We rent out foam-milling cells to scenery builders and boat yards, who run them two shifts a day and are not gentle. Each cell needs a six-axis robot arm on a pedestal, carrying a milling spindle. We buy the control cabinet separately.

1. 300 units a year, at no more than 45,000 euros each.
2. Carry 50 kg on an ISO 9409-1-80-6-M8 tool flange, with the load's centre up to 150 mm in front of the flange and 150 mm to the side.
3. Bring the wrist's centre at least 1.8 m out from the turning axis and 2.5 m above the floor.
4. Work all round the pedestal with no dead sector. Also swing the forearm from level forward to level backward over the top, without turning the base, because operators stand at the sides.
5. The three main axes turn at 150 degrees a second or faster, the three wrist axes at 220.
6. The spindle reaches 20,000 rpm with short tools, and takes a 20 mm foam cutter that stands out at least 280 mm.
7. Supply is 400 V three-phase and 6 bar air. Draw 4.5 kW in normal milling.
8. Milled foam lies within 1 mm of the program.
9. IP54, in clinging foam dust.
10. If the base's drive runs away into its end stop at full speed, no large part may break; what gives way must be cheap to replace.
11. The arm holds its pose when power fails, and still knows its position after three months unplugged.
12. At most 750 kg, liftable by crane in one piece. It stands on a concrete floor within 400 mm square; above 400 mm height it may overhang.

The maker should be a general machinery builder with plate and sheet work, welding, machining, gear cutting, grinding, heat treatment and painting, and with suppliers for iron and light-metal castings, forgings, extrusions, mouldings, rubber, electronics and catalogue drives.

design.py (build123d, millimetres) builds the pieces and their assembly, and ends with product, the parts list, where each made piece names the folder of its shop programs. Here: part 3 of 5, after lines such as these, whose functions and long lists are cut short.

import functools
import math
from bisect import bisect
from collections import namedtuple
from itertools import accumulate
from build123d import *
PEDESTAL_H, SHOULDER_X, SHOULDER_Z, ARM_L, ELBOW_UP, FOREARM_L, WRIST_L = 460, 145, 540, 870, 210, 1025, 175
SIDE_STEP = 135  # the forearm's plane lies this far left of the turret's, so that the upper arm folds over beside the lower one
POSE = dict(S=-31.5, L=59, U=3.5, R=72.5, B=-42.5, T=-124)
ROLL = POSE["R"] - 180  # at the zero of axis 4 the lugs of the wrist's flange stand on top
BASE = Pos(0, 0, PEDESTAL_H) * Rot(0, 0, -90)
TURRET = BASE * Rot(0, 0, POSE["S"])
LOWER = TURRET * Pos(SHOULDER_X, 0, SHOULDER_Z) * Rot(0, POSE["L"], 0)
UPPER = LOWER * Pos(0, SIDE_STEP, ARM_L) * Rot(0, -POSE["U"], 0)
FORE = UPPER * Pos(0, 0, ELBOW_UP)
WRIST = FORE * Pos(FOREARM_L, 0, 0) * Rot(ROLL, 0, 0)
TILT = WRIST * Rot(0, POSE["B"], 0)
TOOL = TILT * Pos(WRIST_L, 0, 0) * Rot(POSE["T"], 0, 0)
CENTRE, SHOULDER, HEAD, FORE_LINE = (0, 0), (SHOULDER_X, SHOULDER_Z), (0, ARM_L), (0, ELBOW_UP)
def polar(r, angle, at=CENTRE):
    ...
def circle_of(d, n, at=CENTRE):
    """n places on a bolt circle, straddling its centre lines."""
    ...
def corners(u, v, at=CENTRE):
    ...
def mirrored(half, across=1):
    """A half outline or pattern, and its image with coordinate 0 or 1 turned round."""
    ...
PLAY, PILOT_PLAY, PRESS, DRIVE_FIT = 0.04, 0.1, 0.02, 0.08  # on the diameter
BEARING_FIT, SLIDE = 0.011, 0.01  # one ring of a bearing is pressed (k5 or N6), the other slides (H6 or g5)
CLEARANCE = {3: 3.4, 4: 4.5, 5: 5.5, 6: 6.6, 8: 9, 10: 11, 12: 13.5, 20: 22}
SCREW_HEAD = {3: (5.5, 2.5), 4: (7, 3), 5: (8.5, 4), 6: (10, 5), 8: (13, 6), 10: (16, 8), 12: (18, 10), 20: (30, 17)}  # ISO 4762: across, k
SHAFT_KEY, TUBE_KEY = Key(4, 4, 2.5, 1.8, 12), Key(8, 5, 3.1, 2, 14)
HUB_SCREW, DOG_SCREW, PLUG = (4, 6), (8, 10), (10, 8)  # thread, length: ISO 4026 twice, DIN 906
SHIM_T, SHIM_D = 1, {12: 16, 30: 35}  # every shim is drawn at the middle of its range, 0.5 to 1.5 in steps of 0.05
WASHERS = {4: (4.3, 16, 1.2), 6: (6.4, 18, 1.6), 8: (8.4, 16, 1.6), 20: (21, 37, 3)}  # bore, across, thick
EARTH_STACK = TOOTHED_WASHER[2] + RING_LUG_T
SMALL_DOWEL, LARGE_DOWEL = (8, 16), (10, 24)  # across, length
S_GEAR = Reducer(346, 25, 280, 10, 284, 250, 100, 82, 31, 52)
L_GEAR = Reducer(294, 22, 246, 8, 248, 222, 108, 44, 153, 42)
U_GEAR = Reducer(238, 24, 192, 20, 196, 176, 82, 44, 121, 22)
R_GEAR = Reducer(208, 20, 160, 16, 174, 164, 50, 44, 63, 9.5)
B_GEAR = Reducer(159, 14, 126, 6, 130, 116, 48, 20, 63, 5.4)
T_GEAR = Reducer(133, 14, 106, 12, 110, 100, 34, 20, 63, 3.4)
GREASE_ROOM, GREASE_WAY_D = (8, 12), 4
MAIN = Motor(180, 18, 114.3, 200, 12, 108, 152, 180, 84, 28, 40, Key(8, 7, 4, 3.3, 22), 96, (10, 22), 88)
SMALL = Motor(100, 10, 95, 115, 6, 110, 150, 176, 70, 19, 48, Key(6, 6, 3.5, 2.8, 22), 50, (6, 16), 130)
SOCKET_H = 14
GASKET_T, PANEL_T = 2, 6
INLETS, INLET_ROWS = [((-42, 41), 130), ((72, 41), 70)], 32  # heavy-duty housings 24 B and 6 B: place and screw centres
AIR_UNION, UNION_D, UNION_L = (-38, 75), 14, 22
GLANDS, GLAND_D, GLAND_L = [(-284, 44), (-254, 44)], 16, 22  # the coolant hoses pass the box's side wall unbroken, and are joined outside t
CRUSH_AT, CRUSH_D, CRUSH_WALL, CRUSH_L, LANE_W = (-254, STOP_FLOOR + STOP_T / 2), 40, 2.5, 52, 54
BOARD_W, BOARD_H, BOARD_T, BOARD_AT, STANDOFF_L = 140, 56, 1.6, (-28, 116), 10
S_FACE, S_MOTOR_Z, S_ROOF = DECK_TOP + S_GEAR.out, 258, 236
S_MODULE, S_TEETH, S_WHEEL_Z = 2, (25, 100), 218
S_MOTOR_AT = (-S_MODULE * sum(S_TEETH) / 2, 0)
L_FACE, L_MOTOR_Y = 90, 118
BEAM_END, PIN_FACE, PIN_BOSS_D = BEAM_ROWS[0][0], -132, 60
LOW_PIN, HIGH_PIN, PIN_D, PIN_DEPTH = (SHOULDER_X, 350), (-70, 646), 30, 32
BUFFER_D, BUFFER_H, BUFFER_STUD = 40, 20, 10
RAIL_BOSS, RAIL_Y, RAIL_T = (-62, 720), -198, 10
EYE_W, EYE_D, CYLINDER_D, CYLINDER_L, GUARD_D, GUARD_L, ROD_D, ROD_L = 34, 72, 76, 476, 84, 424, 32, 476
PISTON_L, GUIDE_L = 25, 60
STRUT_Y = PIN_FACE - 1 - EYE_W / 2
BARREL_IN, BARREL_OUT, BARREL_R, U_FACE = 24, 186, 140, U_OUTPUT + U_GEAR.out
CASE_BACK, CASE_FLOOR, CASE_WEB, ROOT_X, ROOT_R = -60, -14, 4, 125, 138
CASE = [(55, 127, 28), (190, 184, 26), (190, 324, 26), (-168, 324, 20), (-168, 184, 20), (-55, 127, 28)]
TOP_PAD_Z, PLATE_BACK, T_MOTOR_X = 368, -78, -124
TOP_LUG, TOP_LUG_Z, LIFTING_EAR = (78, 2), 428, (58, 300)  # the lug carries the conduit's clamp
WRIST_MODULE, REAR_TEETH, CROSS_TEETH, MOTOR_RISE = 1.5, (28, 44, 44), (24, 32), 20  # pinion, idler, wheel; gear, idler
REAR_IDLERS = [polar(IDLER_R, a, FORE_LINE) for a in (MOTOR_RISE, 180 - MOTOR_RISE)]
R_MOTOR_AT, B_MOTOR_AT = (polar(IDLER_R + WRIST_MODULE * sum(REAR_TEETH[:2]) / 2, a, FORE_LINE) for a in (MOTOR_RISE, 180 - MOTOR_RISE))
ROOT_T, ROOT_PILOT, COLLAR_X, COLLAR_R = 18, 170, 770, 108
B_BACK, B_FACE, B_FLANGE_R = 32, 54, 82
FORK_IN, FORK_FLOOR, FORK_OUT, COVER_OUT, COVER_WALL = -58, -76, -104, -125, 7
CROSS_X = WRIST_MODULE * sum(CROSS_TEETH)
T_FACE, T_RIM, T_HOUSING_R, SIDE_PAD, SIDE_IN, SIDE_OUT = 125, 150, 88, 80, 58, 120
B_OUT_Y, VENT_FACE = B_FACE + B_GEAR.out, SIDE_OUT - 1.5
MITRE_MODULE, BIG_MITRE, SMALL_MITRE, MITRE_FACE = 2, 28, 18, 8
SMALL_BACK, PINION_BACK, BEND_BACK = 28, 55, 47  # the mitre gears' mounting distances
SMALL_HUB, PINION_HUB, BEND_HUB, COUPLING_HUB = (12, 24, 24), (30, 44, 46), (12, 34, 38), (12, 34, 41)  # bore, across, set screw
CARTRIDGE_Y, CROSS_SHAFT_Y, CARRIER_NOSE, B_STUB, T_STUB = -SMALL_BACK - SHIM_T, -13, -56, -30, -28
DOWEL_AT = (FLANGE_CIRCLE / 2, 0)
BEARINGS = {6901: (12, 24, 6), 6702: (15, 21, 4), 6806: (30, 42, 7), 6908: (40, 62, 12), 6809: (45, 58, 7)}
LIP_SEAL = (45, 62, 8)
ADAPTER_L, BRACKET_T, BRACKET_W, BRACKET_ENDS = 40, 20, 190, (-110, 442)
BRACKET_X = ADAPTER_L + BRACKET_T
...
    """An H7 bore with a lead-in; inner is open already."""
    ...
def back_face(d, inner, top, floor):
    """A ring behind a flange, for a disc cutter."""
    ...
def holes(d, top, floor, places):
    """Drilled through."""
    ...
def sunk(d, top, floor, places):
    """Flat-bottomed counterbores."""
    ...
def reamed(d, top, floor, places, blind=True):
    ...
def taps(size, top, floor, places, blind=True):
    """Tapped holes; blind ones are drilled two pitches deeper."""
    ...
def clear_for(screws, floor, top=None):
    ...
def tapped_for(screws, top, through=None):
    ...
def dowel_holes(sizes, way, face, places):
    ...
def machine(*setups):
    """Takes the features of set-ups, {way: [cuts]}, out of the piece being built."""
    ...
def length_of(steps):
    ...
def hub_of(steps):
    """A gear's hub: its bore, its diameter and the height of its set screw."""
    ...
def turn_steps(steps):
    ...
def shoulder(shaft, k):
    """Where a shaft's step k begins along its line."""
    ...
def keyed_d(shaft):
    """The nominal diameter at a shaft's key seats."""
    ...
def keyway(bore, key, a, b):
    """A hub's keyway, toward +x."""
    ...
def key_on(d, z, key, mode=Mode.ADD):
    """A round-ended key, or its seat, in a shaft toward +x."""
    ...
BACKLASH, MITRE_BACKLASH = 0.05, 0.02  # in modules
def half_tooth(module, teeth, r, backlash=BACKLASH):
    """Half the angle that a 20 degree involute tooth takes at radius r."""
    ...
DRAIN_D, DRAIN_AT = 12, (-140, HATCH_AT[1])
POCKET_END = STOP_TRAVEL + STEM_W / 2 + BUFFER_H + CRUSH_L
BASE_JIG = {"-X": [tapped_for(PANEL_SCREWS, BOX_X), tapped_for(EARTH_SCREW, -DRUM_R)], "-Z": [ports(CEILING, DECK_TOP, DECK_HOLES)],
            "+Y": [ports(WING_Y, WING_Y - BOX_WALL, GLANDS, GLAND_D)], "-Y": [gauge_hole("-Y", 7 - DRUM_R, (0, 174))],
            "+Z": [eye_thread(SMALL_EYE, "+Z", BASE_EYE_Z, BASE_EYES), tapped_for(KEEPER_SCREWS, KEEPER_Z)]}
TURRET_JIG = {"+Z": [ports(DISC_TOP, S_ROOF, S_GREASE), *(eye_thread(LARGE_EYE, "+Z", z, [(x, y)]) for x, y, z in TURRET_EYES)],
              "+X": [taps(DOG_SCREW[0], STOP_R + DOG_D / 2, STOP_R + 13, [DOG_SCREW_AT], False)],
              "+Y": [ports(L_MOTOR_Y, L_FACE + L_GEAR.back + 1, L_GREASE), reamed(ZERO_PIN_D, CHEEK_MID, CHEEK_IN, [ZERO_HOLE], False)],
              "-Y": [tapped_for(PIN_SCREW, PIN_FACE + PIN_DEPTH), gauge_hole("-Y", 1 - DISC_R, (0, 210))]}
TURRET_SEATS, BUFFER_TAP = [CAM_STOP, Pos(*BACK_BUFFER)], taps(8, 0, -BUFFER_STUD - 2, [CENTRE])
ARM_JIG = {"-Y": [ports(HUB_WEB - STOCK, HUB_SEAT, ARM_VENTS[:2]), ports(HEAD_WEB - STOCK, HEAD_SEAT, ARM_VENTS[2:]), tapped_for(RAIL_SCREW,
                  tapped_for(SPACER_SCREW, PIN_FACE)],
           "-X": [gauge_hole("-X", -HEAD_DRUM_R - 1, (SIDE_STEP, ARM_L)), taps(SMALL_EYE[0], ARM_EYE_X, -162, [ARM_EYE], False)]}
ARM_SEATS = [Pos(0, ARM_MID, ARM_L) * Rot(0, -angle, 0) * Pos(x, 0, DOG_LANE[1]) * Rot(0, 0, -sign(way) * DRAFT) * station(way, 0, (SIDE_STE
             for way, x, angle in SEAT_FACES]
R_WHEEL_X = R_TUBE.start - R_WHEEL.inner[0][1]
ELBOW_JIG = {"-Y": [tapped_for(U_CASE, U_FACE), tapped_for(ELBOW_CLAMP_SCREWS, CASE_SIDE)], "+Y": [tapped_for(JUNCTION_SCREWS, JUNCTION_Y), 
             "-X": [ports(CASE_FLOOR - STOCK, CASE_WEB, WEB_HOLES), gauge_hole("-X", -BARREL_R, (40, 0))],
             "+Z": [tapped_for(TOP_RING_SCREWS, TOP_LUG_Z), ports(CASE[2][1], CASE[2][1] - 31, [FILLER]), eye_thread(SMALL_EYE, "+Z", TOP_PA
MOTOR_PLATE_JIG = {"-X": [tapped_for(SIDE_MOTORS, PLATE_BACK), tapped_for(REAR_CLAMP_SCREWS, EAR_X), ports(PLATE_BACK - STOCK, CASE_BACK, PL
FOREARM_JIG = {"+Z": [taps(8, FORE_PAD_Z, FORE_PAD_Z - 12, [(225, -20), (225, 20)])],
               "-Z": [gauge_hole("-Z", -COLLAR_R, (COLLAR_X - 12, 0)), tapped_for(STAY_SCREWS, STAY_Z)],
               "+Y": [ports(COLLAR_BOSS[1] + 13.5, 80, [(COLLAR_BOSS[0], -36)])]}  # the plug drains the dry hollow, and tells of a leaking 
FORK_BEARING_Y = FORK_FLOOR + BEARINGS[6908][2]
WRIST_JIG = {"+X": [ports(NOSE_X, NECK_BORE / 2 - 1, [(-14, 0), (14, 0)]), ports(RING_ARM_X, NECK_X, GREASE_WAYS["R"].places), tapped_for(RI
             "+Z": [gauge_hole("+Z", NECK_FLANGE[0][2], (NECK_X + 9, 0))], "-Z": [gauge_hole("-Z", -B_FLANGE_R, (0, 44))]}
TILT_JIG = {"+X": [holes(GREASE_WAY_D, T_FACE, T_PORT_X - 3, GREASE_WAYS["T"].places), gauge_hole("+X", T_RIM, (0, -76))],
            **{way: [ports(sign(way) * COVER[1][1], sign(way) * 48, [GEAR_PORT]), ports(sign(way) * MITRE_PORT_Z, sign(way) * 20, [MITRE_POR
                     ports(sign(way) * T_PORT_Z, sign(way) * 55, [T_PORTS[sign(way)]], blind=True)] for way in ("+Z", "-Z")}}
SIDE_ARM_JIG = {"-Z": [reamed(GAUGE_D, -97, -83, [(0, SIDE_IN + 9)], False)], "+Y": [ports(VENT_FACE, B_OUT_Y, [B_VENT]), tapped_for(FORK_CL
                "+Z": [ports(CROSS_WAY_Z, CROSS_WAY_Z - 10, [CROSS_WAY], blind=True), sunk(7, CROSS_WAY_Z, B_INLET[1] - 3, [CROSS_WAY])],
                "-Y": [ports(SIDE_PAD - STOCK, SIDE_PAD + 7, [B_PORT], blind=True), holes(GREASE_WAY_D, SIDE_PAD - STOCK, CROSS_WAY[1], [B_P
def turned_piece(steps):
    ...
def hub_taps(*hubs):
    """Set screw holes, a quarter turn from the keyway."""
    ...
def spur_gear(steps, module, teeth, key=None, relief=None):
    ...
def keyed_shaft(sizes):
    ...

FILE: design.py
def make_roll_wheel():
    return spur_gear(R_WHEEL, WRIST_MODULE, REAR_TEETH[2], TUBE_KEY, R_WHEEL_RELIEF)


def make_bend_wheel():
    return spur_gear(B_WHEEL, WRIST_MODULE, REAR_TEETH[2], TUBE_KEY)


def make_cross_gear():
    return spur_gear(CROSS_GEAR, WRIST_MODULE, CROSS_TEETH[0], SHAFT_KEY)


def make_rear_idler():
    return spur_gear(REAR_IDLER, WRIST_MODULE, REAR_TEETH[1])


def make_cross_idler():
    return spur_gear(CROSS_IDLER, WRIST_MODULE, CROSS_TEETH[1])


def make_rear_idler_pin():
    return turned_piece(REAR_IDLER_PIN)


def make_cross_idler_pin():
    return turned_piece(CROSS_IDLER_PIN)


def make_roll_tube():
    return keyed_shaft(R_TUBE)


def make_bend_tube():
    return keyed_shaft(B_TUBE)


def make_bend_tail():
    return keyed_shaft(B_TAIL)


def make_flange_tail():
    return keyed_shaft(T_TAIL)


END_HOLES = {"+Z": [taps(4, length_of(T_BAR), length_of(T_BAR) - 10, [CENTRE])], "-Z": [reamed(round(T_TAIL.outer[-1][0]), 0, T_TAIL.outer[-1][1] + 2, [CENTRE])]}


def make_flange_shaft():
    with BuildPart() as shaft:
        add(keyed_shaft(T_BAR))
        machine(END_HOLES)
    return shaft.part


def make_cable_tube():
    return turned_piece(CABLE_TUBE)


def flange_places(screws):
    """A screw ring about its own middle."""
    middle = [sum(c) / len(screws.places) for c in zip(*screws.places)]
    return [(u - middle[0], v - middle[1]) for u, v in screws.places]


def flange_holes(screws, way, top, floor):
    """Counterbores that sink the heads flush."""
    head = top - sign(way) * screws.size
    return {way: [sunk(SCREW_HEAD[screws.size][0] + 1, top, head, flange_places(screws)), holes(CLEARANCE[screws.size], head, floor, flange_places(screws))]}


def flange_shim(screws, bore, across):
    with BuildPart() as shim:
        add(flat_ring(round(bore) + 1, across, SHIM_T))
        rod("Z", CLEARANCE[screws.size], 0, SHIM_T, flange_places(screws), Mode.SUBTRACT)
    return shim.part


CARRIER_HOLES = flange_holes(CARRIER_SCREWS, "-Z", 0, CARRIER.outer[0][1])
TRUNNION_HOLES = flange_holes(TRUNNION_SCREWS, "+Z", TRUNNION.outer[0][1] + TRUNNION.outer[1][1], TRUNNION.outer[0][1])
CARTRIDGE_HOLES = flange_holes(CARTRIDGE_SCREWS, "+Z", length_of(CARTRIDGE), CARTRIDGE.outer[0][1])


def make_pinion_carrier():
    with BuildPart() as carrier:
        turn_steps(CARRIER)
        machine(CARRIER_HOLES)
    return carrier.part


def make_carrier_shim():
    return flange_shim(CARRIER_SCREWS, CARRIER.outer[1][0], CARRIER.outer[0][0])


def make_bearing_spacer():
    return turned_piece(BEARING_SPACER)


def make_trunnion():
    with BuildPart() as trunnion:
        turn_steps(TRUNNION)
        machine(TRUNNION_HOLES, {"+Z": [back_face(LIP_SEAL[0], RING_GROOVE[0], RING_GROOVE[2], RING_GROOVE[1])]})
    return trunnion.part


def make_trunnion_shim():
    return flange_shim(TRUNNION_SCREWS, TRUNNION.outer[0][0], TRUNNION.outer[1][0])


def make_harness_neck():
    return turned_piece(HARNESS_NECK)


def make_cartridge():
    with BuildPart() as cartridge:
        turn_steps(CARTRIDGE)
        machine(CARTRIDGE_HOLES)
    return cartridge.part


def make_cartridge_shim():
    return flange_shim(CARTRIDGE_SCREWS, CARTRIDGE.outer[0][0], CARTRIDGE.outer[1][0])


def make_pin_cap():
    return turned_piece(PIN_CAP)


def make_rail_spacer():
    return turned_piece(RAIL_SPACER)


def make_coupling():
    with BuildPart() as coupling:
        turn_steps(COUPLING)
        keyway(SMALL.shaft, SMALL.key, 0, COUPLING.inner[0][1])
        keyway(COUPLING_HUB[0], SHAFT_KEY, 0, length_of(COUPLING))
        machine(hub_taps(COUPLING_HUB))
    return coupling.part


def make_cross_shaft():
    return keyed_shaft(CROSS_SHAFT)


FLANGE_TOP, ADAPTER_TOP = length_of(TOOL_FLANGE), ADAPTER_L + 5
FLANGE_CUTS = {"+Z": [sunk(14, FLANGE_TOP, FLANGE_TOP + T_OUT.head, T_OUT.places), holes(9, FLANGE_TOP + T_OUT.head, 3, T_OUT.places),
                      taps(8, FLANGE_TOP, 3, TOOL_SCREWS.places, False), dowel_holes(SMALL_DOWEL, "+Z", FLANGE_TOP, [DOWEL_AT])]}
ADAPTER_CUTS = {"-Z": [holes(9, 5, ADAPTER_TOP, TOOL_SCREWS.places), reamed(SMALL_DOWEL[0], 5, ADAPTER_TOP, [DOWEL_AT], False)]}


def make_tool_flange():
    with BuildPart() as flange:
        turn_steps(TOOL_FLANGE)
        machine(FLANGE_CUTS)
    return flange.part


def make_adapter():
    with BuildPart() as adapter:
        turn_steps(ADAPTER)
        machine(ADAPTER_CUTS)
    return adapter.part


# ================================================================ spindle bracket
CABLE_WAY, CABLE_WAY_D = (236, 33), 32
BRACKET_CUTS = {
    "-X": [seat(50, ADAPTER_L, BRACKET_X + 0.5), seat(CABLE_WAY_D, ADAPTER_L, BRACKET_X + 0.5, [CABLE_WAY]), tapped_for(VALVE_SCREWS, ADAPTER_L),
           *[clear_for(screws, BRACKET_X, ADAPTER_L) for screws in (TOOL_SCREWS, SADDLE_SCREWS, GUARD_SCREWS, END_SCREWS)], dowel_holes(SMALL_DOWEL, "-X", ADAPTER_L, [DOWEL_AT])],
    "+X": [sunk(15, BRACKET_X, TOOL_SCREWS.head, TOOL_SCREWS.places), dowel_holes(SMALL_DOWEL, "+X", BRACKET_X, SADDLE_DOWELS)]}
BRACKET_JIG = {"+Z": [tapped_for(LUG_SCREWS, BRACKET_W / 2)]}


def make_bracket_plate():
    with BuildPart() as plate:
        prism("Y", corners(BRACKET_T / 2, BRACKET_W / 2, (ADAPTER_L + BRACKET_T / 2, 0)), *BRACKET_ENDS)
        machine(BRACKET_CUTS, BRACKET_JIG)
    return plate.part


LUG_HOLES = {"+Z": [taps(8, LUG_SCREWS.head, BRACKET_W / 2, MOUTH_SCREWS.places, False), clear_for(LUG_SCREWS, BRACKET_W / 2)]}


def make_conduit_lug():
    with BuildPart() as lug:
        prism("Z", corners(44, 50, (BRACKET_X - 44, MOUTH[1])), BRACKET_W / 2, LUG_SCREWS.head, 8)
        machine(LUG_HOLES)
    return lug.part


GUARD_TAPS = {"-X": [tapped_for(GUARD_SCREWS, BRACKET_X)]}
END_TAPS = {"-X": [tapped_for(END_SCREWS, BRACKET_X)], "+Y": [tapped_for(REGULATOR_SCREWS, BRACKET_ENDS[1], BRACKET_ENDS[1] - GUARD_T)]}


def make_pierced_plate():
    faces = (-BRACKET_W / 2, GUARD_T - BRACKET_W / 2)
    with BuildPart() as plate:
        prism("Z", [(BRACKET_X, GUARD_FROM), (GUARD_X, GUARD_FROM, 2), (GUARD_X, BRACKET_ENDS[1], 2), (BRACKET_X, BRACKET_ENDS[1])], *faces)
        rod("Z", EYE_HOLE, *faces, [EYE_AT], Mode.SUBTRACT)
        prism("Z", corners(10, 16, (EYE_AT[0] - EYE_HOLE / 2 + 7, EYE_AT[1])), *faces, 2, Mode.SUBTRACT)
        machine(GUARD_TAPS)
    return plate.part


def make_end_plate():
    faces, top = (BRACKET_ENDS[1] - GUARD_T, BRACKET_ENDS[1]), GUARD_T - BRACKET_W / 2
    with BuildPart() as plate:
        prism("Y", [(BRACKET_X, top), (GUARD_X, top), (GUARD_X, END_PLATE_TO, 6), (BRACKET_X, END_PLATE_TO)], *faces)
        rod("Y", REGULATOR_NECK + 1, *faces, [REGULATOR_AT], Mode.SUBTRACT)
        machine(END_TAPS)
    return plate.part


SADDLE_FOOT, SADDLE_TOP, CAP_FOOT = BRACKET_X + 16, SPINDLE_AT[0] - CLAMP_GAP / 2, SPINDLE_AT[0] + CLAMP_GAP / 2
# The spindle's seat is extruded 2 small and bored; a driver reaches the tool screws through the saddle's bed
SEAT_BORE = {"+Y": [Cut("bore", SPINDLE_D, *CLAMP_ENDS[::-1], [SPINDLE_AT], 0)]}
SADDLE_CUTS = {"-X": [clear_for(SADDLE_SCREWS, SADDLE_FOOT, BRACKET_X), dowel_holes(SMALL_DOWEL, "-X", BRACKET_X, SADDLE_DOWELS)],
               "+X": [tapped_for(CAP_SCREWS, SADDLE_TOP), sunk(15, 142, BRACKET_X - 0.5, TOOL_SCREWS.places)]}
SADDLE_JIG = {"+Y": [tapped_for(BOND_SCREW, CLAMP_ENDS[1])]}
CAP_CUTS = {"+X": [sunk(15, CAP_FOOT + EAR_T + 10, CAP_SCREWS.head, CAP_SCREWS.places), clear_for(CAP_SCREWS, CAP_FOOT)]}


def saddle_profile():
    with BuildPart() as saddle:
        prism("Y", mirrored([(SADDLE_TOP, CLAMP_W / 2), (130, CLAMP_W / 2, 20), (92, 70, 8), (SADDLE_FOOT, 70, 4), (SADDLE_FOOT, 90, 2), (BRACKET_X, 90)]), *CLAMP_ENDS)
        rod("Y", SPINDLE_D - 2, *CLAMP_ENDS, [SPINDLE_AT], Mode.SUBTRACT)
        prism("Y", corners(14, 42, (86, 0)), *CLAMP_ENDS, 8, Mode.SUBTRACT)
    return saddle.part


def make_saddle():
    with BuildPart() as saddle:
        add(saddle_profile())
        machine(SEAT_BORE, SADDLE_CUTS, SADDLE_JIG)
    return saddle.part


def cap_profile():
    with BuildPart() as cap:
        rod("Y", 2 * CLAMP_R, *CLAMP_ENDS, [SPINDLE_AT])
        prism("Y", corners(EAR_T, CLAMP_W / 2, (CAP_FOOT, 0)), *CLAMP_ENDS, 4)
        split(bisect_by=Plane.YZ.offset(CAP_FOOT))
        rod("Y", SPINDLE_D - 2, *CLAMP_ENDS, [SPINDLE_AT], Mode.SUBTRACT)
    return cap.part


def make_clamp_cap():
    with BuildPart() as cap:
        add(cap_profile())
        machine(SEAT_BORE, CAP_CUTS)
    return cap.part


# ================================================================ bought units
def motor_outline(m, shrink=0):
    """A square frame whose corners are cut back for the screws."""
    half, cut = m.side / 2 - shrink, m.circle / 2 * math.sqrt(0.5) - m.screw - 2
    return [polar(math.hypot(*p), math.degrees(math.atan2(p[1], p[0])) + a) for a in range(0, 360, 90) for p in ((half, cut - 2), (cut + m.screw, cut), (cut, cut + m.screw), (cut - 2, half))]


def socket_at(m, k):
    """Mouth of a motor's power (0) or encoder (1) socket."""
    return m.side / 2 + SOCKET_H, (1 - 2 * k) * m.side / 6, -m.socket


def motor_sockets(m):
    for k, d in enumerate((m.side / 4 - 5, 15)):
        rod("X", d, m.side / 2 - 3, socket_at(m, k)[0], [socket_at(m, k)[1:]])


def motor_parts(m):
    """Stator in its frame, rotor, brake and encoder."""
    with BuildPart() as stator:
        prism("Z", corners(m.side / 2, m.side / 2), 0, -m.flange, m.side / 6)
        prism("Z", motor_outline(m, 2), -m.flange, -m.stator, 3)
        turn_about("Z", [(0, 0), (m.pilot / 2 - PLAY / 2, 0), (m.pilot / 2 - PLAY / 2, 2.5), (m.pilot / 2 - 0.5, 3), (0, 3)])
        if m.socket < m.stator:
            motor_sockets(m)
        rod("Z", m.rotor + 2, -m.flange, -m.stator, mode=Mode.SUBTRACT)
        rod("Z", m.shaft + 0.1, 3, -m.flange, mode=Mode.SUBTRACT)
        rod("Z", CLEARANCE[m.screw], 0, -m.flange, circle_of(m.circle, 4), Mode.SUBTRACT)
    with BuildPart() as rotor:
        rod("Z", m.shaft - BEARING_FIT, m.shaft_l, -m.brake - 12)
        rod("Z", m.rotor, -m.flange - 0.2, -m.stator + 0.2)
        key_on(m.shaft, m.shaft_l - 13, m.key)
        rod("Z", m.end_tap[0], m.shaft_l, m.shaft_l - m.end_tap[1], mode=Mode.SUBTRACT)  # DIN 332 D
    with BuildPart() as brake:
        prism("Z", motor_outline(m), -m.stator, -m.brake, 3)
        chamfer(brake.faces().sort_by(Axis.Z)[0].edges(), 2)
        if m.socket > m.stator:
            motor_sockets(m)
        rod("Z", m.shaft + 0.1, -m.stator, -m.brake, mode=Mode.SUBTRACT)
    with BuildPart() as encoder:
        boss("Z", m.cap_d, -m.brake, -m.cap, edge=5)
        prism("Z", corners(m.cap_d / 2 - 4, m.cap_d / 2 - 4), -m.brake, -m.brake - 8, 8)
        prism("Z", corners(m.side / 4 - 2, m.cap_d / 5, (m.side / 4 - 2, 0)), -m.brake, 8 - m.cap, 3)  # hood over the leads to the socket
        rod("Z", m.cap_d - 12, -m.brake, 6 - m.cap, mode=Mode.SUBTRACT)
    return stator.part, rotor.part, brake.part, encoder.part


O_RING_CORD, O_RING_GROOVE = 2, (2.8, 1.6)
INPUT_RACE = (4, 12)  # where an input shaft's bearing lies in its carrier
OUT_TAP = 2.4  # depth of a carrier's tapped holes, in screw diameters


def local_places(screws, place):
    """A screw pattern as a bought unit at that place sees it."""
    return [tuple((place.inverse() * screws.frame * station(screws.way, screws.head, at)).position)[:2] for at in screws.places]


def reducer_parts(axis):
    """Pin-ring case, output carrier in its main bearings, and the O-ring of the pilot."""
    g, case_screws, out_screws = GEARS[axis]
    r, (w, deep) = (g.pilot - PILOT_PLAY) / 2, O_RING_GROOVE
    waist = [(g.carrier / 2 - 8, -g.back), (g.carrier / 2 - 8, 0), (g.carrier / 2 - 14, 0), (g.carrier / 2 - 14, 6), ((g.carrier - PILOT_PLAY) / 2, 6)]
    with BuildPart() as carrier:
        turn_about("Z", [(g.bore / 2, -g.back), *waist, (waist[-1][0], g.out - 0.5), (waist[-1][0] - 0.5, g.out), (g.bore / 2, g.out)])
        rod("Z", g.bore + 8.2, INPUT_RACE[0] - 0.1, INPUT_RACE[1] + 0.1, mode=Mode.SUBTRACT)
        rod("Z", out_screws.size, g.out, g.out - OUT_TAP * out_screws.size, local_places(out_screws, OUTPUT_AT[axis]), Mode.SUBTRACT)
        if axis == "T":
            rod("Z", 40, g.out, g.out - 4, mode=Mode.SUBTRACT)
        if axis in GREASE_WAYS:
            machine({"+Z": [spot(g.carrier, *GREASE_ROOM[::-1], inner=g.bore + 24)]})
        if axis in "RB":
            rod("Z", 1.5 * GREASE_WAY_D, g.out, GREASE_ROOM[1], local_places(GREASE_WAYS[axis], OUTPUT_AT[axis]), Mode.SUBTRACT)
    with BuildPart() as case:
        inside = [(x + 0.1, z + dz) for (x, z), dz in zip(waist, (0, 0.1, 0.1, -0.1, -0.1))]
        turn_about("Z", [*inside, (inside[-1][0], g.out - 7), (g.body / 2, g.out - 7, 1.5), (g.body / 2, g.flange), (g.d / 2, g.flange, 1), (g.d / 2, 0), (r, 0), (r, (w - g.back) / 2),
                         (r - deep, (w - g.back) / 2), (r - deep, (-w - g.back) / 2), (r, (-w - g.back) / 2), (r, 0.5 - g.back), (r - 0.5, -g.back)])
        rod("Z", case_screws.size if axis == "L" else CLEARANCE[case_screws.size], 0, g.flange, local_places(case_screws, GEAR_AT[axis]), Mode.SUBTRACT)
        if axis == "T":
            ways = local_places(GREASE_WAYS[axis], GEAR_AT[axis])
            rod("Z", 1.5 * GREASE_WAY_D, 0, GREASE_ROOM[1], ways, Mode.SUBTRACT)
            with Locations(Plane((0, 0, sum(GREASE_ROOM) / 2), z_dir=(*ways[0], 0))):
                Cylinder((GREASE_WAY_D - 0.5) / 2, math.dist(*ways), mode=Mode.SUBTRACT)
    with BuildPart() as ring:
        Torus(r - deep + O_RING_CORD / 2, O_RING_CORD / 2)
    return case.part, carrier.part, ring.part


def make_turret_input():
    with BuildPart() as sleeve:
        rod("Z", 80 + DRIVE_FIT, S_FACE - S_WHEEL_Z - 15, S_GEAR.out - 6)
        rod("Z", 90, S_FACE - S_WHEEL_Z, -S_GEAR.back - 0.2)
        rod("Z", S_GEAR.bore - 0.1, -S_GEAR.back - 1, 30)
        rod("Z", S_GEAR.bore + 8, *INPUT_RACE)
        rod("Z", 64, -40, S_GEAR.out, mode=Mode.SUBTRACT)
        key_on(80, S_FACE - S_WHEEL_Z - 7.5, TUBE_KEY)
    return sleeve.part


def input_gear(length):
    """A solid reducer's input gear shaft, measured from its motor's flange."""
    with BuildPart() as shaft:
        rod("Z", L_GEAR.bore - 1, 8, length)
        rod("Z", MAIN.shaft, 8, MAIN.shaft_l, mode=Mode.SUBTRACT)
        keyway(MAIN.shaft, MAIN.key, 8, MAIN.shaft_l)
        rod("Z", CLEARANCE[MAIN.end_tap[0]], 8, length, mode=Mode.SUBTRACT)
    return shaft.part


def make_roll_input():
    end, socket = R_TUBE.start + length_of(R_TUBE) - COLLAR_X, round(R_TUBE.outer[-1][0])
    with BuildPart() as sleeve:
        rod("Z", R_GEAR.bore - 0.1, end, R_GEAR.out - 4)
        rod("Z", R_GEAR.bore + 8, *INPUT_RACE)
        rod("Z", socket + 13, end - 20, -R_GEAR.back - 0.5)
        rod("Z", R_TUBE.inner[0][0], end, R_GEAR.out, mode=Mode.SUBTRACT)
        machine({"-Z": [seat(socket, end - 20, end)]})
        keyway(socket, TUBE_KEY, end - 20, end)
    return sleeve.part


def input_stub(g, end):
    with BuildPart() as shaft:
        rod("Z", g.bore - 0.1, -g.back, g.out - 8)
        rod("Z", g.bore + 8, *INPUT_RACE)
        rod("Z", 12 + PRESS, end, -g.back)
        key_on(12, end + CROSS_SHAFT.seats[0], SHAFT_KEY, Mode.SUBTRACT)
    return shaft.part


def mitre_gear(teeth, hub, back, key):
    """A straight mitre gear with its apex at the origin and a tooth on +x."""
    r, root2 = MITRE_MODULE * teeth / 2, math.sqrt(2)
    cone, toe = r * root2, r * root2 - MITRE_FACE
    heights = [k * MITRE_MODULE for k in (-1.25, -0.4, 0.3, 1)]
    flank = [(math.tan(math.pi / 4 + math.atan(h / cone)), half_tooth(MITRE_MODULE, teeth * root2, cone + h, MITRE_BACKLASH) * root2) for h in heights]
    crown = [(slope, 360 * k / teeth + s * a) for k in range(teeth) for s in (-1, 1) for slope, a in flank[::-s]]
    deep = 1.3 * MITRE_MODULE / root2
    with BuildPart() as gear:
        loft([outline("Z", z, [polar(z * slope, a) for slope, a in crown]) for z in (toe / root2 - 3, r + 3)], ruled=True)
        turn_about("Z", [(0, toe / root2), (toe / root2, toe / root2), (toe / root2 + 2, toe / root2 - 2), (r + 2, r - 2), (r - deep, r + deep), (0, r + deep)], mode=Mode.INTERSECT)
        rod("Z", hub[1], r + 1, back)
        rod("Z", hub[0], 0, back, mode=Mode.SUBTRACT)
        keyway(hub[0], key, 0, back)
        machine(hub_taps(hub))
    return gear.part

def make_spring_cylinder():
    with BuildPart() as cylinder:
        prism("Y", [(-EYE_D / 2, -66, 8), (EYE_D / 2, -66, 8), (EYE_D / 2 - 4, 44), (4 - EYE_D / 2, 44)], -EYE_W / 2, EYE_W / 2)
        turn_about("Z", [(0, 36), (CYLINDER_D / 2, 36, 8), (CYLINDER_D / 2, CYLINDER_L, 2), (ROD_D / 2 + 0.05, CYLINDER_L), (ROD_D / 2 + 0.05, CYLINDER_L - GUIDE_L), (28, CYLINDER_L - GUIDE_L), (28, 44), (0, 44)])
        rod("Y", PIN_D, -EYE_W, EYE_W, mode=Mode.SUBTRACT)
    return cylinder.part


def make_spring_rod():
    """Piston, rod and guard tube, measured from the upper eye; a guide ring in the tube's mouth runs on the cylinder."""
    r, bore, mouth = GUARD_D / 2, CYLINDER_D / 2, -46 - GUARD_L
    with BuildPart() as piston:
        turn_about("Z", [(0, -40), (r + 1, -40, 5), (r + 1, -150), (r - 1, -152), (r - 1, -158), (r + 1, -160), (r + 1, -190), (r - 1, -194), (r - 1, mouth), (bore + 0.1, mouth), (bore + 0.1, mouth + 20),
                         (bore + 1, mouth + 20), (bore + 1, -44), (ROD_D / 2, -44), (ROD_D / 2, PISTON_L - ROD_L), (27.95, PISTON_L - ROD_L), (27.95, -ROD_L), (0, -ROD_L)])
        boss("X", 12, r - 2, r + 3, (0, -270), slope=0)  # the guard's breather
        rod("Z", 20, -40, -70, mode=Mode.SUBTRACT)
    return piston.part


def make_spring_eye():
    with BuildPart() as eye:
        rod("Y", EYE_D - 8, -EYE_W / 2, EYE_W / 2)
        prism("Z", corners(22, EYE_W / 2), 0, -40)
        rod("Z", 20, -40, -66)
        rod("Y", PIN_D, -EYE_W, EYE_W, mode=Mode.SUBTRACT)
    return eye.part


def make_buffer():
    with BuildPart() as buffer:
        boss("Z", BUFFER_D, 0, BUFFER_H)
        rod("Z", 8, 0, -BUFFER_STUD)
    return buffer.part


def make_stop_buffer():
    with BuildPart() as buffer:
        boss("Z", BUFFER_D, 0, BUFFER_H, slope=0)
        rod("Z", CRUSH_SCREWS[0].size, 0, BUFFER_STUD, mode=Mode.SUBTRACT)
    return buffer.part


SPINDLE_NOSE, HOLDER_END = -206, -296
SPINDLE_PORTS = [polar(34, a, SPINDLE_AT) for a in (-60, 10, 80, 150, 220)]


def make_spindle_housing():
    r = SPINDLE_D / 2
    with BuildPart() as housing:
        turn_about("Y", [(22.6, SPINDLE_NOSE), (40, SPINDLE_NOSE, 2), (40, -192), (r - 3, -192, 3), (r - 3, -168), (r, -168, 1), (r, 146), (r - 2, 146), (r - 2, 150), (r + 4, 150, 2),
                         (r + 4, SPINDLE_BACK, 4), (0, SPINDLE_BACK), (0, 130), (22.6, 130), (22.6, 70.2), (30, 70.2), (30, -90.2), (22.6, -90.2)], SPINDLE_AT)
        rod("Y", 22, SPINDLE_BACK, SPINDLE_BACK + 26, SPINDLE_PORTS)
        prism("X", circle_of(26, 6, PURGE_AT), SPINDLE_AT[0], PURGE_X - FITTING_L)
        rod("X", 18, PURGE_X - FITTING_L, PURGE_X, [PURGE_AT])
        rod("X", 4, SPINDLE_AT[0] + 30, PURGE_X, [PURGE_AT], Mode.SUBTRACT)
        rod("Y", 7, -192, -188, circle_of(92, 8, SPINDLE_AT), Mode.SUBTRACT)
    return housing.part


TAPER = [(15.9, SPINDLE_NOSE - 10), (8.8, SPINDLE_NOSE + 38.4)]  # 7:24, size 30
DRAWBAR, NUT_THREAD, COLLET_SEAT = (TAPER[1][1], TAPER[1][1] - 20), (-271, -286), [(16, -286), (11.8, -256)]  # M12, M40 x 1.5, ER32


def make_spindle_shaft():
    with BuildPart() as shaft:
        turn_about("Y", [(0, TAPER[1][1]), *TAPER[::-1], (22.5, TAPER[0][1]), (22.5, -90), (29.5, -90), (29.5, 70), (22.5, 70), (22.5, 128), (0, 128)], SPINDLE_AT)
        rod("Y", 12, *DRAWBAR, [SPINDLE_AT])
    return shaft.part


def make_tool_holder():
    with BuildPart() as holder:
        turn_about("Y", [(0, TAPER[1][1]), *TAPER[::-1], (15.9, -218), (26, -218), (26, -226), (22, -229), (22, -232), (26, -235), (26, -241), (27, -243), (27, -262), (20, -264), (20, NUT_THREAD[1]),
                         *COLLET_SEAT, (COLLET_SEAT[1][0], -238), (0, -238)], SPINDLE_AT)
        rod("Y", 12, DRAWBAR[0], DRAWBAR[1] - 4, [SPINDLE_AT], Mode.SUBTRACT)
    return holder.part


def make_collet():
    with BuildPart() as collet:
        turn_about("Y", [*COLLET_SEAT, ((CUTTER_D - PLAY) / 2, COLLET_SEAT[1][1]), ((CUTTER_D - PLAY) / 2, HOLDER_END + 3), (COLLET_SEAT[0][0], HOLDER_END + 3)], SPINDLE_AT)
        prism("Y", corners(10, 0.5, (SPINDLE_AT[0] + 10, 0)), HOLDER_END, -240, mode=Mode.SUBTRACT)
    return collet.part


def make_collet_nut():
    with BuildPart() as nut:
        turn_about("Y", [(20, NUT_THREAD[0]), (26, NUT_THREAD[0], 2), (26, HOLDER_END, 3), (12, HOLDER_END), (12, HOLDER_END + 3), (20, HOLDER_END + 3)], SPINDLE_AT)
        rod("Y", 7, -282, HOLDER_END, circle_of(53, 6, SPINDLE_AT), Mode.SUBTRACT)
    return nut.part


def make_cutter():
    length = CUTTER_TIP - 240
    with BuildSketch() as lips:
        Circle(CUTTER_D / 2 - 0.1)
        with PolarLocations(CUTTER_D / 2, 4):
            Circle(4.5, mode=Mode.SUBTRACT)
    with BuildPart() as mill:
        add(Solid.extrude_linear_with_rotation(lips.face(), (0, 0, 0), (0, 0, FLUTE_L), 270))
        rod("Z", CUTTER_D, FLUTE_L, length)
    return mill.part


VALVE_PORTS = dict(coil=-30, air=-10, through=10, release=30)  # the supply runs through the block, whichever way the valve stands
REGULATOR_PORTS, REGULATOR_MOUTH = [(REGULATOR_AT[0], REGULATOR_AT[1] + v) for v in (-10, 10)], BRACKET_ENDS[1] - GUARD_T - FITTING_L


def make_air_regulator():
    """Filter and regulator of the sealing air; its inlet and outlet look through the end plate."""
    face, r = BRACKET_ENDS[1], REGULATOR_D / 2
    with BuildPart() as regulator:
        prism("Y", corners(r + 3, r + 3, REGULATOR_AT), face, REGULATOR_SCREWS.head, 6)
        turn_about("Y", [(0, face - GUARD_T), (REGULATOR_NECK / 2, face - GUARD_T), (REGULATOR_NECK / 2, face), (r, face), (r, face + 32, 3), (r - 7, face + 46), (r - 7, face + REGULATOR_L, 6),
                         (0, face + REGULATOR_L)], REGULATOR_AT)
        rod("Y", 14, REGULATOR_MOUTH, face, REGULATOR_PORTS)
        rod("Y", 4, REGULATOR_MOUTH, face, REGULATOR_PORTS, Mode.SUBTRACT)
        rod("Y", CLEARANCE[REGULATOR_SCREWS.size], face, REGULATOR_SCREWS.head, REGULATOR_SCREWS.places, Mode.SUBTRACT)
    return regulator.part


def make_valve():
    with BuildPart() as valve:
        prism("X", corners(25, 22, (VALVE_AT[0] - 15, VALVE_AT[1])), ADAPTER_L, ADAPTER_L - 62, 3)
        prism("X", corners(14, 22, (VALVE_AT[0] + 26, VALVE_AT[1])), ADAPTER_L, ADAPTER_L - 66, 3)
        prism("X", corners(38, 19, VALVE_AT), ADAPTER_L, ADAPTER_L - 59, 3)
        for u, h in ((-12, 84), (4, 70)):  # silencer and hand override
            rod("X", 8, ADAPTER_L - 62, ADAPTER_L - h, [(VALVE_AT[0] + u, VALVE_AT[1] - 16)])
        prism("X", corners(34, 10, (VALVE_AT[0], VALVE_AT[1] + 30)), ADAPTER_L, VALVE_SCREWS.head, 3)
        rod("X", 14, ADAPTER_L - 62, ADAPTER_L - 74, [(VALVE_AT[0] + u, VALVE_AT[1]) for u in VALVE_PORTS.values()])
        rod("X", CLEARANCE[5], ADAPTER_L, VALVE_SCREWS.head, VALVE_SCREWS.places, Mode.SUBTRACT)
    return valve.part


RED_CAP_X, RED_CAP_AT = 94, (JUNCTION_Y + 72, 84)


def make_junction_box():
    u, v, h = JUNCTION_BOX
    with BuildPart() as box:
        prism("Y", corners(u, v, JUNCTION_AT), JUNCTION_Y, JUNCTION_Y + h, 4)
        prism("Y", corners(u - 18, 12, (JUNCTION_AT[0], JUNCTION_AT[1] + v + 8)), JUNCTION_Y, JUNCTION_SCREWS.head, 4)
        rod("Y", CLEARANCE[6], JUNCTION_Y, JUNCTION_SCREWS.head, JUNCTION_SCREWS.places, Mode.SUBTRACT)
        prism("Y", corners(15, 36, (RED_CAP_X - 15, RED_CAP_AT[1] + 21)), RED_CAP_AT[0] - 14, RED_CAP_AT[0] + 14, 4)  # angled housing of the spare socket
        rod("X", 22, RED_CAP_X, RED_CAP_X + 14, [RED_CAP_AT])
        rod("Y", BOX_EARTH.size, JUNCTION_Y + h, JUNCTION_Y + h - BOX_EARTH.length, BOX_EARTH.places, Mode.SUBTRACT)
    return box.part


def make_hose_manifold():
    """Three angled passages, each with a push-in fitting at both ends."""
    (u, v, h), (x, _), y = MANIFOLD, MANIFOLD_AT, CASE[1][0]
    inlets, outlets = ([(c, z) for z in HOSE_PORTS.values()] for c in (y + h / 2, x))
    with BuildPart() as manifold:
        prism("Y", corners(u, v, MANIFOLD_AT), y, y + h, 2)
        rod("X", 14, x - u - FITTING_L, x - u, inlets)
        rod("Y", 14, y + h, y + h + FITTING_L, outlets)
        rod("X", 5, x - u - FITTING_L, x, inlets, Mode.SUBTRACT)
        rod("Y", 5.5, y + h / 2 - 4, y + h + FITTING_L, outlets, Mode.SUBTRACT)
        rod("Y", CLEARANCE[MANIFOLD_SCREWS.size], y, y + h, MANIFOLD_SCREWS.places, Mode.SUBTRACT)
    return manifold.part


def make_red_cap():
    with BuildPart() as cap:
        boss("Z", 28, 0, 24, edge=3)
        rod("Z", 22 - DRIVE_FIT, 0, 14, mode=Mode.SUBTRACT)
    return cap.part


def inlet(span):
    """Bulkhead housing of a heavy-duty connector, with its insert and locking lever."""
    with BuildPart() as housing:
        prism("Z", corners(span / 2 + 5, 21.5), 0, 5, 4)
        prism("Z", corners(span / 2 - 5, 21), 5, 28, 4)
        prism("Z", corners(span / 2 - 10, 17), 0, -14, 3)
        prism("Z", corners(span / 2 - 8, 18), 14, 28, 2, Mode.SUBTRACT)
        prism("Z", corners(span / 2 - 14, 4, (0, 24)), 16, 26, 2)
        rod("Z", CLEARANCE[4], 0, 5, corners(span / 2, INLET_ROWS / 2), Mode.SUBTRACT)
    return housing.part


def bulkhead_union(size):
    with BuildPart() as union:
        prism("Z", circle_of((size + 3) / math.cos(math.pi / 6), 6), 0, 5)
        rod("Z", size, 16, -UNION_L)
        rod("Z", size - 10, 16, -UNION_L, mode=Mode.SUBTRACT)
    return union.part


def gland(size, bore, height, thread_l):
    with BuildPart() as body:
        prism("Z", circle_of((size + 4) / math.cos(math.pi / 6), 6), 0, 4)
        boss("Z", size + 2, 4, height, edge=3, slope=0)
        rod("Z", size, 0, -thread_l)
        rod("Z", bore, height, -thread_l, mode=Mode.SUBTRACT)
    return body.part


def make_coolant_gland():
    with BuildPart() as body:
        add(gland(GLAND_D, 8.4, GLAND_L, 8))
        rod("Z", 11, GLAND_L, GLAND_L + 14)  # plug of the supply's quick coupling
        rod("Z", 4, GLAND_L, GLAND_L + 14, mode=Mode.SUBTRACT)
    return body.part


def make_drain():
    with BuildPart() as drain:
        add(gland(DRAIN_D, 7, 10, PANEL_T))
        rod("Z", 7, 4, 8)  # porous disc
    return drain.part


def make_saddle_nut():
    with BuildPart() as nut:
        prism("Z", circle_of(13 / math.cos(math.pi / 6), 6), 0, 6.8)
        rod("Z", SADDLE_SCREWS.size, 0, 6.8, mode=Mode.SUBTRACT)
    return nut.part


def make_neck_grommet():
    r = HARNESS_NECK.inner[-1][0] / 2 + 0.5
    with BuildPart() as grommet:
        turn_about("Z", [(r, -20), (r, 0), (r + 5, 0), (r + 5, 6, 3), (NECK_D / 2 + 2, 6), (NECK_D / 2, 2), (NECK_D / 2, -16), (NECK_D / 2 + 2, -20)])
    return grommet.part


def make_battery():
    with BuildPart() as pack:
        prism("Z", corners(28, 7), 0, 3, 3)
        prism("Z", corners(16, 28), 0, 18, 4)
        rod("Z", CLEARANCE[4], 0, 3, [(-22, 0), (22, 0)], Mode.SUBTRACT)
    return pack.part


def make_standoff():
    with BuildPart() as standoff:
        prism("Z", circle_of(6.35, 6), 0, STANDOFF_L)
        rod("Z", 3, 0, -PANEL_T)
        rod("Z", 3, STANDOFF_L, STANDOFF_L - 6, mode=Mode.SUBTRACT)
    return standoff.part


def clamp_foot(span, screw):
    prism("Z", corners(span / 2 + 9, 13), 0, CLAMP_FOOT, 4)
    rod("Z", CLEARANCE[screw], 0, CLAMP_FOOT, [(-span / 2, 0), (span / 2, 0)], Mode.SUBTRACT)


def clamp_ring(bore):
    """A hinged ring; the cable runs along y."""
    with BuildPart() as ring:
        turn_about("Y", mirrored([(bore / 2 + 6, -13), (bore / 2 + 2, -13), (bore / 2, -9)]))
    return ring.part


def cable_holder(bore, height, span, screw, tilt=0):
    """A ring on a stem, whose head may be cranked."""
    head = Pos(0, 0, height) * Rot(tilt, 0, 0)
    with BuildPart() as clamp:
        clamp_foot(span, screw)
        loft([outline("Z", CLAMP_FOOT - 4, corners(12, 11)), head * outline("Z", -bore / 2 - 0.5, corners(12, 11))])
        add(head * clamp_ring(bore))
    return clamp.part


def hole_plug(d):
    r = d / 2
    with BuildPart() as plug:
        turn_about("Z", [(0, 3), (r + 5, 3, 2), (r + 5, 0), (r + 0.5, 0), (r + 0.5, -9), (r - 3, -9), (r - 3, 0), (0, 0)])
    return plug.part


def make_edge_ring():
    """It rounds the cable tube's mouth, where the harness turns and slides."""
    (d, flange), r = CABLE_TUBE.outer[0], CABLE_TUBE.inner[0][0] / 2
    with BuildPart() as ring:
        turn_about("Z", [(r, 0), (r, -5, 4), (d / 2 + 3, -5, 2), (d / 2 + 3, flange), (d / 2 - 0.5, flange), (d / 2 - 0.5, 0)])
    return ring.part


def make_grommet():
    with BuildPart() as grommet:
        turn_about("Z", [(CABLE_WAY_D / 2 + 0.5, -BRACKET_T), (CABLE_WAY_D / 2 + 0.5, 0), (21, 0), (21, 4, 2), (13, 4), (11, -2), (11, 4 - BRACKET_T), (13, -BRACKET_T)])
    return grommet.part


def set_screw(size, length):
    with BuildPart() as screw:
        turn_about("Z", [(0, -length), (0.38 * size, -length), (size / 2, 0.12 * size - length), (size / 2, 0), (0, 0)])
        prism("Z", circle_of(size / 2 / math.cos(math.pi / 6), 6), 0, -0.4 * length, mode=Mode.SUBTRACT)
    return screw.part


def flat_ring(bore, across, thick):
    """A washer or shim."""
    with BuildPart() as ring:
        rod("Z", across, 0, thick)
        rod("Z", bore, 0, thick, mode=Mode.SUBTRACT)
    return ring.part


def make_retaining_ring():
    bore, _, thick = RETAINING_RING
    with BuildPart() as ring:
        add(flat_ring(*RETAINING_RING))
        prism("Z", corners(5, 1.5, (bore / 2, 0)), 0, thick, mode=Mode.SUBTRACT)
    return ring.part


def lip_seal(d, seat_d, width):
    outer = seat_d + 0.2
    with BuildPart() as seal:
        turn_about("Z", [(d / 2 + 1, 0), (outer / 2, 0), (outer / 2, width), (outer / 2 - 2, width), (outer / 2 - 2, 2), (d / 2 + 3, 2), (d / 2 + 3, width - 1), (d / 2, width - 1), (d / 2, width - 3)])
    return seal.part


def bearing_rings(number):
    d, outer, width = BEARINGS[number]
    land, rim = (d / 2 + share * (outer - d) / 2 for share in (0.32, 0.75))
    track = [(land, 0.3 * width), (land - 0.5, 0.3 * width), (land - 0.5, 0.7 * width), (land, 0.7 * width)]
    with BuildPart() as inner_ring:
        turn_about("Z", [(d / 2, 0), (land, 0), *track, (land, width), (d / 2, width)])
    with BuildPart() as outer_ring:
        balls = [(r + 0.05, z + math.copysign(0.05, width / 2 - z)) for r, z in track]
        turn_about("Z", [(land + 0.05, 0.3), (rim, 0.3), (rim, 0), (outer / 2, 0), (outer / 2, width), (rim, width), (rim, width - 0.3), (land + 0.05, width - 0.3), *balls[::-1]])
    return inner_ring.part, outer_ring.part


def parallel_key(sizes):
    with BuildPart() as key:
        key_on(0, 0, sizes)
    return key.part


def dowelled(sizes, *joints):
    """Dowels (m6), half in each side of a joint (frame, way, face, places), where two blind holes shut them in."""
    dowel = turned_piece(Steps([(sizes[0] + BEARING_FIT, sizes[1])], []))
    return [frame * station(way, face, at) * Pos(0, 0, -sizes[1] / 2) * dowel for frame, way, face, places in joints for at in places]


@functools.cache
def cap_screw(size, length):
    across, key = SCREW_HEAD[size]
    with BuildPart() as screw:
        turn_about("Z", [(0, -length), (size / 2 - 0.4, -length), (size / 2, 0.4 - length), (size / 2, 0), (across / 2, 0), (across / 2, 0.9 * size), (across / 2 - 0.1 * size, size), (0, size)])
        prism("Z", circle_of(key / math.cos(math.pi / 6), 6), size, 0.45 * size, mode=Mode.SUBTRACT)
    return screw.part


def washers(*patterns):
    sizes = WASHERS[patterns[0].size]
    washer = flat_ring(*sizes)
    return [s.frame * station(s.way, s.head, at) * Pos(0, 0, -sizes[2]) * washer for s in patterns for at in s.places]


def screwed(*patterns):
    return [s.frame * station(s.way, s.head, at) * cap_screw(s.size, s.length) for s in patterns for at in s.places]


# ================================================================ places
def meshing(spin, teeth, toward, mate_teeth):
    """The spin of a spur gear that lies toward that angle from a gear with this spin."""
    return toward + 180 + (180 - (spin - toward) * teeth) / mate_teeth


def where(frame, *local):
    return [round(c, 3) for c in (frame * Pos(*local)).position]


def way_of(frame, *local):
    return [round(c, 6) for c in (frame * Pos(*local)).position - frame.position]


GEAR_AT = dict(S=TURRET * station("-Z", S_FACE), L=TURRET * station("-Y", L_FACE, SHOULDER), U=UPPER * station("-Y", U_FACE),
               R=FORE * station("+X", COLLAR_X), B=WRIST * station("+Y", B_FACE), T=TILT * station("+X", T_FACE))
OUTPUT_AT = dict(S=BASE * station("-Z", S_FACE), L=LOWER * station("-Y", L_FACE), U=LOWER * station("-Y", SIDE_STEP + U_FACE, HEAD),
                 R=WRIST * station("+X", COLLAR_X - FOREARM_L), B=TILT * station("+Y", B_FACE), T=TOOL * station("+X", T_FACE - WRIST_L))
GEARS = dict(S=(S_GEAR, S_CASE, S_OUT), L=(L_GEAR, L_CASE, L_OUT), U=(U_GEAR, U_CASE, U_OUT), R=(R_GEAR, R_CASE, R_OUT), B=(B_GEAR, B_CASE, B_OUT), T=(T_GEAR, T_CASE, T_OUT))
MOTOR_AT = dict(S=TURRET * station("-Z", S_MOTOR_Z, S_MOTOR_AT, 180), L=TURRET * station("-Y", L_MOTOR_Y, SHOULDER, 180), U=UPPER * station("-Y", BARREL_OUT, spin=180),
                R=UPPER * station("+X", PLATE_BACK, R_MOTOR_AT, 90), B=UPPER * station("+X", PLATE_BACK, B_MOTOR_AT, 90), T=UPPER * station("+X", T_MOTOR_X, FORE_LINE, 90))
# Along the forearm's line z counts from the elbow; the two inner shafts stand turned with the wrist.
ROLL_LINE, WRIST_LINE = FORE * station("+X", 0), FORE * station("+X", 0, spin=ROLL)
TOWARD = dict(R=MOTOR_RISE, B=180 - MOTOR_RISE)
IDLER_SPIN = {a: meshing(spin, REAR_TEETH[2], TOWARD[a], REAR_TEETH[1]) for a, spin in (("R", 0), ("B", ROLL))}
ROTOR_AT = dict(MOTOR_AT, S=TURRET * station("-Z", S_MOTOR_Z, S_MOTOR_AT, meshing(0, S_TEETH[1], 180, S_TEETH[0])), T=WRIST_LINE * Pos(0, 0, T_MOTOR_X),
                **{a: UPPER * station("+X", PLATE_BACK, at, meshing(IDLER_SPIN[a], REAR_TEETH[1], TOWARD[a], REAR_TEETH[0])) for a, at in (("R", R_MOTOR_AT), ("B", B_MOTOR_AT))})
OVER, HALF_PITCH = Rot(180, 0, 0), 180 / SMALL_MITRE
MIDDLE_SPIN = meshing(HALF_PITCH + POSE["B"], CROSS_TEETH[0], 0, CROSS_TEETH[1])
SECOND_SPIN = meshing(MIDDLE_SPIN, CROSS_TEETH[1], 0, CROSS_TEETH[0])
CROSS_LINES = [WRIST * station("-Y", 0, spin=HALF_PITCH), TILT * station("-Y", 0, (CROSS_X, 0), SECOND_SPIN)]
B_LINE, T_LINE = WRIST * station("+Y", 0, spin=180 / BIG_MITRE), TILT * station("+X", CROSS_X, spin=180 - SECOND_SPIN + HALF_PITCH)
APEX = WRIST_LINE * Pos(0, 0, FOREARM_L) * OVER
B_WHEEL_X, IDLER_X = B_TAIL.start + length_of(B_WHEEL), CASE_FLOOR - sum(n for _, n in REAR_IDLER_PIN.outer[1:3])
CROSS_GEAR_Z, MITRE_TOE = CROSS_SHAFT.start + length_of(CROSS_SHAFT) - length_of(CROSS_GEAR), MITRE_MODULE * SMALL_MITRE / 2 - MITRE_FACE / math.sqrt(2)
L_INPUT_SCREW, U_INPUT_SCREW = Screws(ROTOR_AT["L"], "+Z", 110, [CENTRE], 10, 90), Screws(ROTOR_AT["U"], "+Z", 150, [CENTRE], 10, 130)
END_SCREW = Screws(APEX, "-Z", MITRE_TOE - WASHERS[4][2], [CENTRE], 4, 10)
S_PINION_AT, COUPLING_AT = ROTOR_AT["S"] * Pos(0, 0, MAIN.shaft_l) * OVER, ROTOR_AT["T"] * Pos(0, 0, 16)
PINIONS_AT = [ROTOR_AT["R"] * Pos(0, 0, SMALL.shaft_l) * OVER, ROTOR_AT["B"] * Pos(0, 0, R_WHEEL_X - REAR_PINION.outer[0][1] - PLATE_BACK)]
R_WHEEL_AT, B_WHEEL_AT = ROLL_LINE * Pos(0, 0, R_WHEEL_X), WRIST_LINE * Pos(0, 0, B_WHEEL_X) * OVER
# The idlers of R, B and the cross gears; z runs along each pin from the face of its casting.
IDLER_LINES = [UPPER * station("-X", CASE_FLOOR, at) for at in REAR_IDLERS] + [TILT * station("-Y", FORK_FLOOR, CROSS_IDLER_SCREW.places[0])]
IDLER_SPANS = [(CASE_FLOOR - IDLER_X, length_of(REAR_IDLER))] * 2 + [(CROSS_GEAR_Z + FORK_FLOOR, length_of(CROSS_IDLER))]
IDLERS_AT = [UPPER * station("+X", IDLER_X, REAR_IDLERS[0], IDLER_SPIN["R"]) * OVER, UPPER * station("+X", IDLER_X - length_of(REAR_IDLER), REAR_IDLERS[1], IDLER_SPIN["B"]),
             TILT * station("-Y", -CROSS_GEAR_Z, CROSS_IDLER_SCREW.places[0], MIDDLE_SPIN)]
CROSS_GEARS_AT = [line * Pos(0, 0, CROSS_GEAR_Z) for line in CROSS_LINES]
SMALL_MITRES_AT = [APEX, *CROSS_LINES, T_LINE]
HUBS = [(S_PINION_AT, hub_of(S_PINION)), *[(at, hub_of(REAR_PINION)) for at in PINIONS_AT], (R_WHEEL_AT, hub_of(R_WHEEL)), (B_WHEEL_AT, hub_of(B_WHEEL)),
        *[(at, hub_of(CROSS_GEAR)) for at in CROSS_GEARS_AT], (COUPLING_AT, COUPLING_HUB), *[(at, SMALL_HUB) for at in SMALL_MITRES_AT[1:]], (APEX, PINION_HUB), (B_LINE, BEND_HUB)]
HUB_SCREWS_AT = [at * station("+Y", bore / 2 + HUB_SCREW[1], (0, z)) for at, (bore, _, z) in HUBS]
# The shim behind each mitre gear is peeled to the gear's measured mounting distance before the gear goes on; one more spaces the bend wheel from its bearing.
# Each mesh is then set to 0.08 of backlash by the shim under the flange of pinion carrier, trunnion or cartridge, which parts no press fit.
TRUNNION_LINE, CARTRIDGE_LINE = WRIST * station("-Y", 0), TILT * station("-Y", 0, (CROSS_X, 0))
SMALL_SHIMS_AT = [line * Pos(0, 0, SMALL_BACK) for line in SMALL_MITRES_AT] + [B_LINE * Pos(0, 0, BEND_BACK)]
LARGE_SHIMS_AT = [APEX * Pos(0, 0, PINION_BACK), WRIST_LINE * Pos(0, 0, B_WHEEL_X)]
PORTED = {"Base": (BASE, BASE_JIG), "Turret": (TURRET, TURRET_JIG), "Lower arm": (LOWER, ARM_JIG), "Elbow housing": (UPPER, ELBOW_JIG), "Motor plate": (UPPER, MOTOR_PLATE_JIG),
          "Forearm": (FORE, FOREARM_JIG), "Wrist housing": (WRIST, WRIST_JIG), "Tilt body": (TILT, TILT_JIG), "Side arm": (TILT, SIDE_ARM_JIG)}
PLUGS_IN, PLUGS_AT = zip(*[(name, frame * station(way, cut.top, at)) for name, (frame, jig) in PORTED.items()
                           for way, cuts in jig.items() for cut in cuts if cut.kind == "port" and cut.size == PLUG[0] for at in cut.places])
CRUSH_LINES = [BASE * station(s.way, sign(s.way) * POCKET_END, CRUSH_AT) * OVER for s in CRUSH_SCREWS]

EARTHS_AT = [s.frame * station(s.way, s.head, s.places[0]) * Pos(0, 0, -EARTH_STACK) for s in EARTH_SCREWS]
BUFFERS_AT = [TURRET * at for at in TURRET_SEATS] + [LOWER * at for at in ARM_SEATS]

STRUT = (TURRET.inverse() * LOWER * Pos(point("Y", 0, HIGH_PIN))).position - point("Y", 0, LOW_PIN)
STRUT_FOOT = TURRET * Pos(point("Y", STRUT_Y, LOW_PIN)) * Rot(0, math.degrees(math.atan2(STRUT.X, STRUT.Z)), 0)
STRUT_HEAD = STRUT_FOOT * Pos(0, 0, STRUT.length)
PIN_LINES = [TURRET * station("-Y", PIN_FACE, LOW_PIN), LOWER * station("-Y", PIN_FACE, HIGH_PIN)]
CLAMPS_AT = [BASE * station("-Z", BASE_PAD_Z, BASE_CLAMP, 90), TURRET * station("+Z", TURRET_PAD_Z, TURRET_CLAMP),
             *[LOWER * station("-Y", RAIL_Y - RAIL_T, at) for at in RAIL_CLAMPS], UPPER * station("-Y", CASE_SIDE, ELBOW_CLAMP), UPPER * station("-X", EAR_X, REAR_CLAMP, 90),
             FORE * station("+Z", STAY_Z, STAY_CLAMP), TILT * station("+Y", VENT_FACE, CENTRE, -90)]
RING_AT, WRIST_RING_AT = UPPER * station("+Z", TOP_LUG_Z, TOP_LUG, -90), WRIST * station("-X", RING_ARM_X, WRIST_RING, -RING_TURN)
MOUTH_AT = TOOL * station("-Z", BRACKET_W / 2, MOUTH, 270 - MOUTH_TURN)
KEYED = [(ROLL_LINE, R_TUBE), *[(WRIST_LINE, shaft) for shaft in (B_TAIL, B_TUBE, T_TAIL, T_BAR)], *[(line, CROSS_SHAFT) for line in CROSS_LINES]]
KEYS_AT = {key: [line * Pos(keyed_d(shaft) / 2, 0, shaft.start + z) for line, shaft in KEYED if shaft.key == key for z in shaft.seats] for key in (TUBE_KEY, SHAFT_KEY)}
KEYS_AT[SHAFT_KEY] += [line * Pos(6, 0, end + CROSS_SHAFT.seats[0]) for line, end in ((B_LINE, B_FACE + B_STUB), (T_LINE, T_FACE - CROSS_X + T_STUB))]
BEARINGS_AT = {6809: [ROLL_LINE * Pos(0, 0, shoulder(R_TUBE, 1)) * OVER], 6908: [CROSS_LINES[0] * Pos(0, 0, -FORK_BEARING_Y)],
               6806: [WRIST_LINE * Pos(0, 0, R_WHEEL_X), WRIST_LINE * Pos(0, 0, shoulder(B_TUBE, 2)), APEX * Pos(0, 0, -CARRIER_NOSE)],
               6702: [WRIST_LINE * Pos(0, 0, shoulder(T_BAR, 2)) * OVER, WRIST_LINE * Pos(0, 0, shoulder(T_BAR, 3))],
               6901: [line * Pos(0, 0, k - CARTRIDGE_Y) for line in CROSS_LINES for k in (0, length_of(CARTRIDGE) - 6)]
               + [line * Pos(0, 0, start + k) for line, (start, length) in zip(IDLER_LINES, IDLER_SPANS) for k in (0, length - 6)] + [WRIST_LINE * Pos(0, 0, shoulder(T_BAR, 5))]}

if __name__ == "__main__":
    main_motor, small_motor = motor_parts(MAIN), motor_parts(SMALL)
    case, carrier, o_ring = {}, {}, {}
    for axis in GEARS:
        case[axis], carrier[axis], o_ring[axis] = reducer_parts(axis)
    rings = {number: bearing_rings(number) for number in BEARINGS}
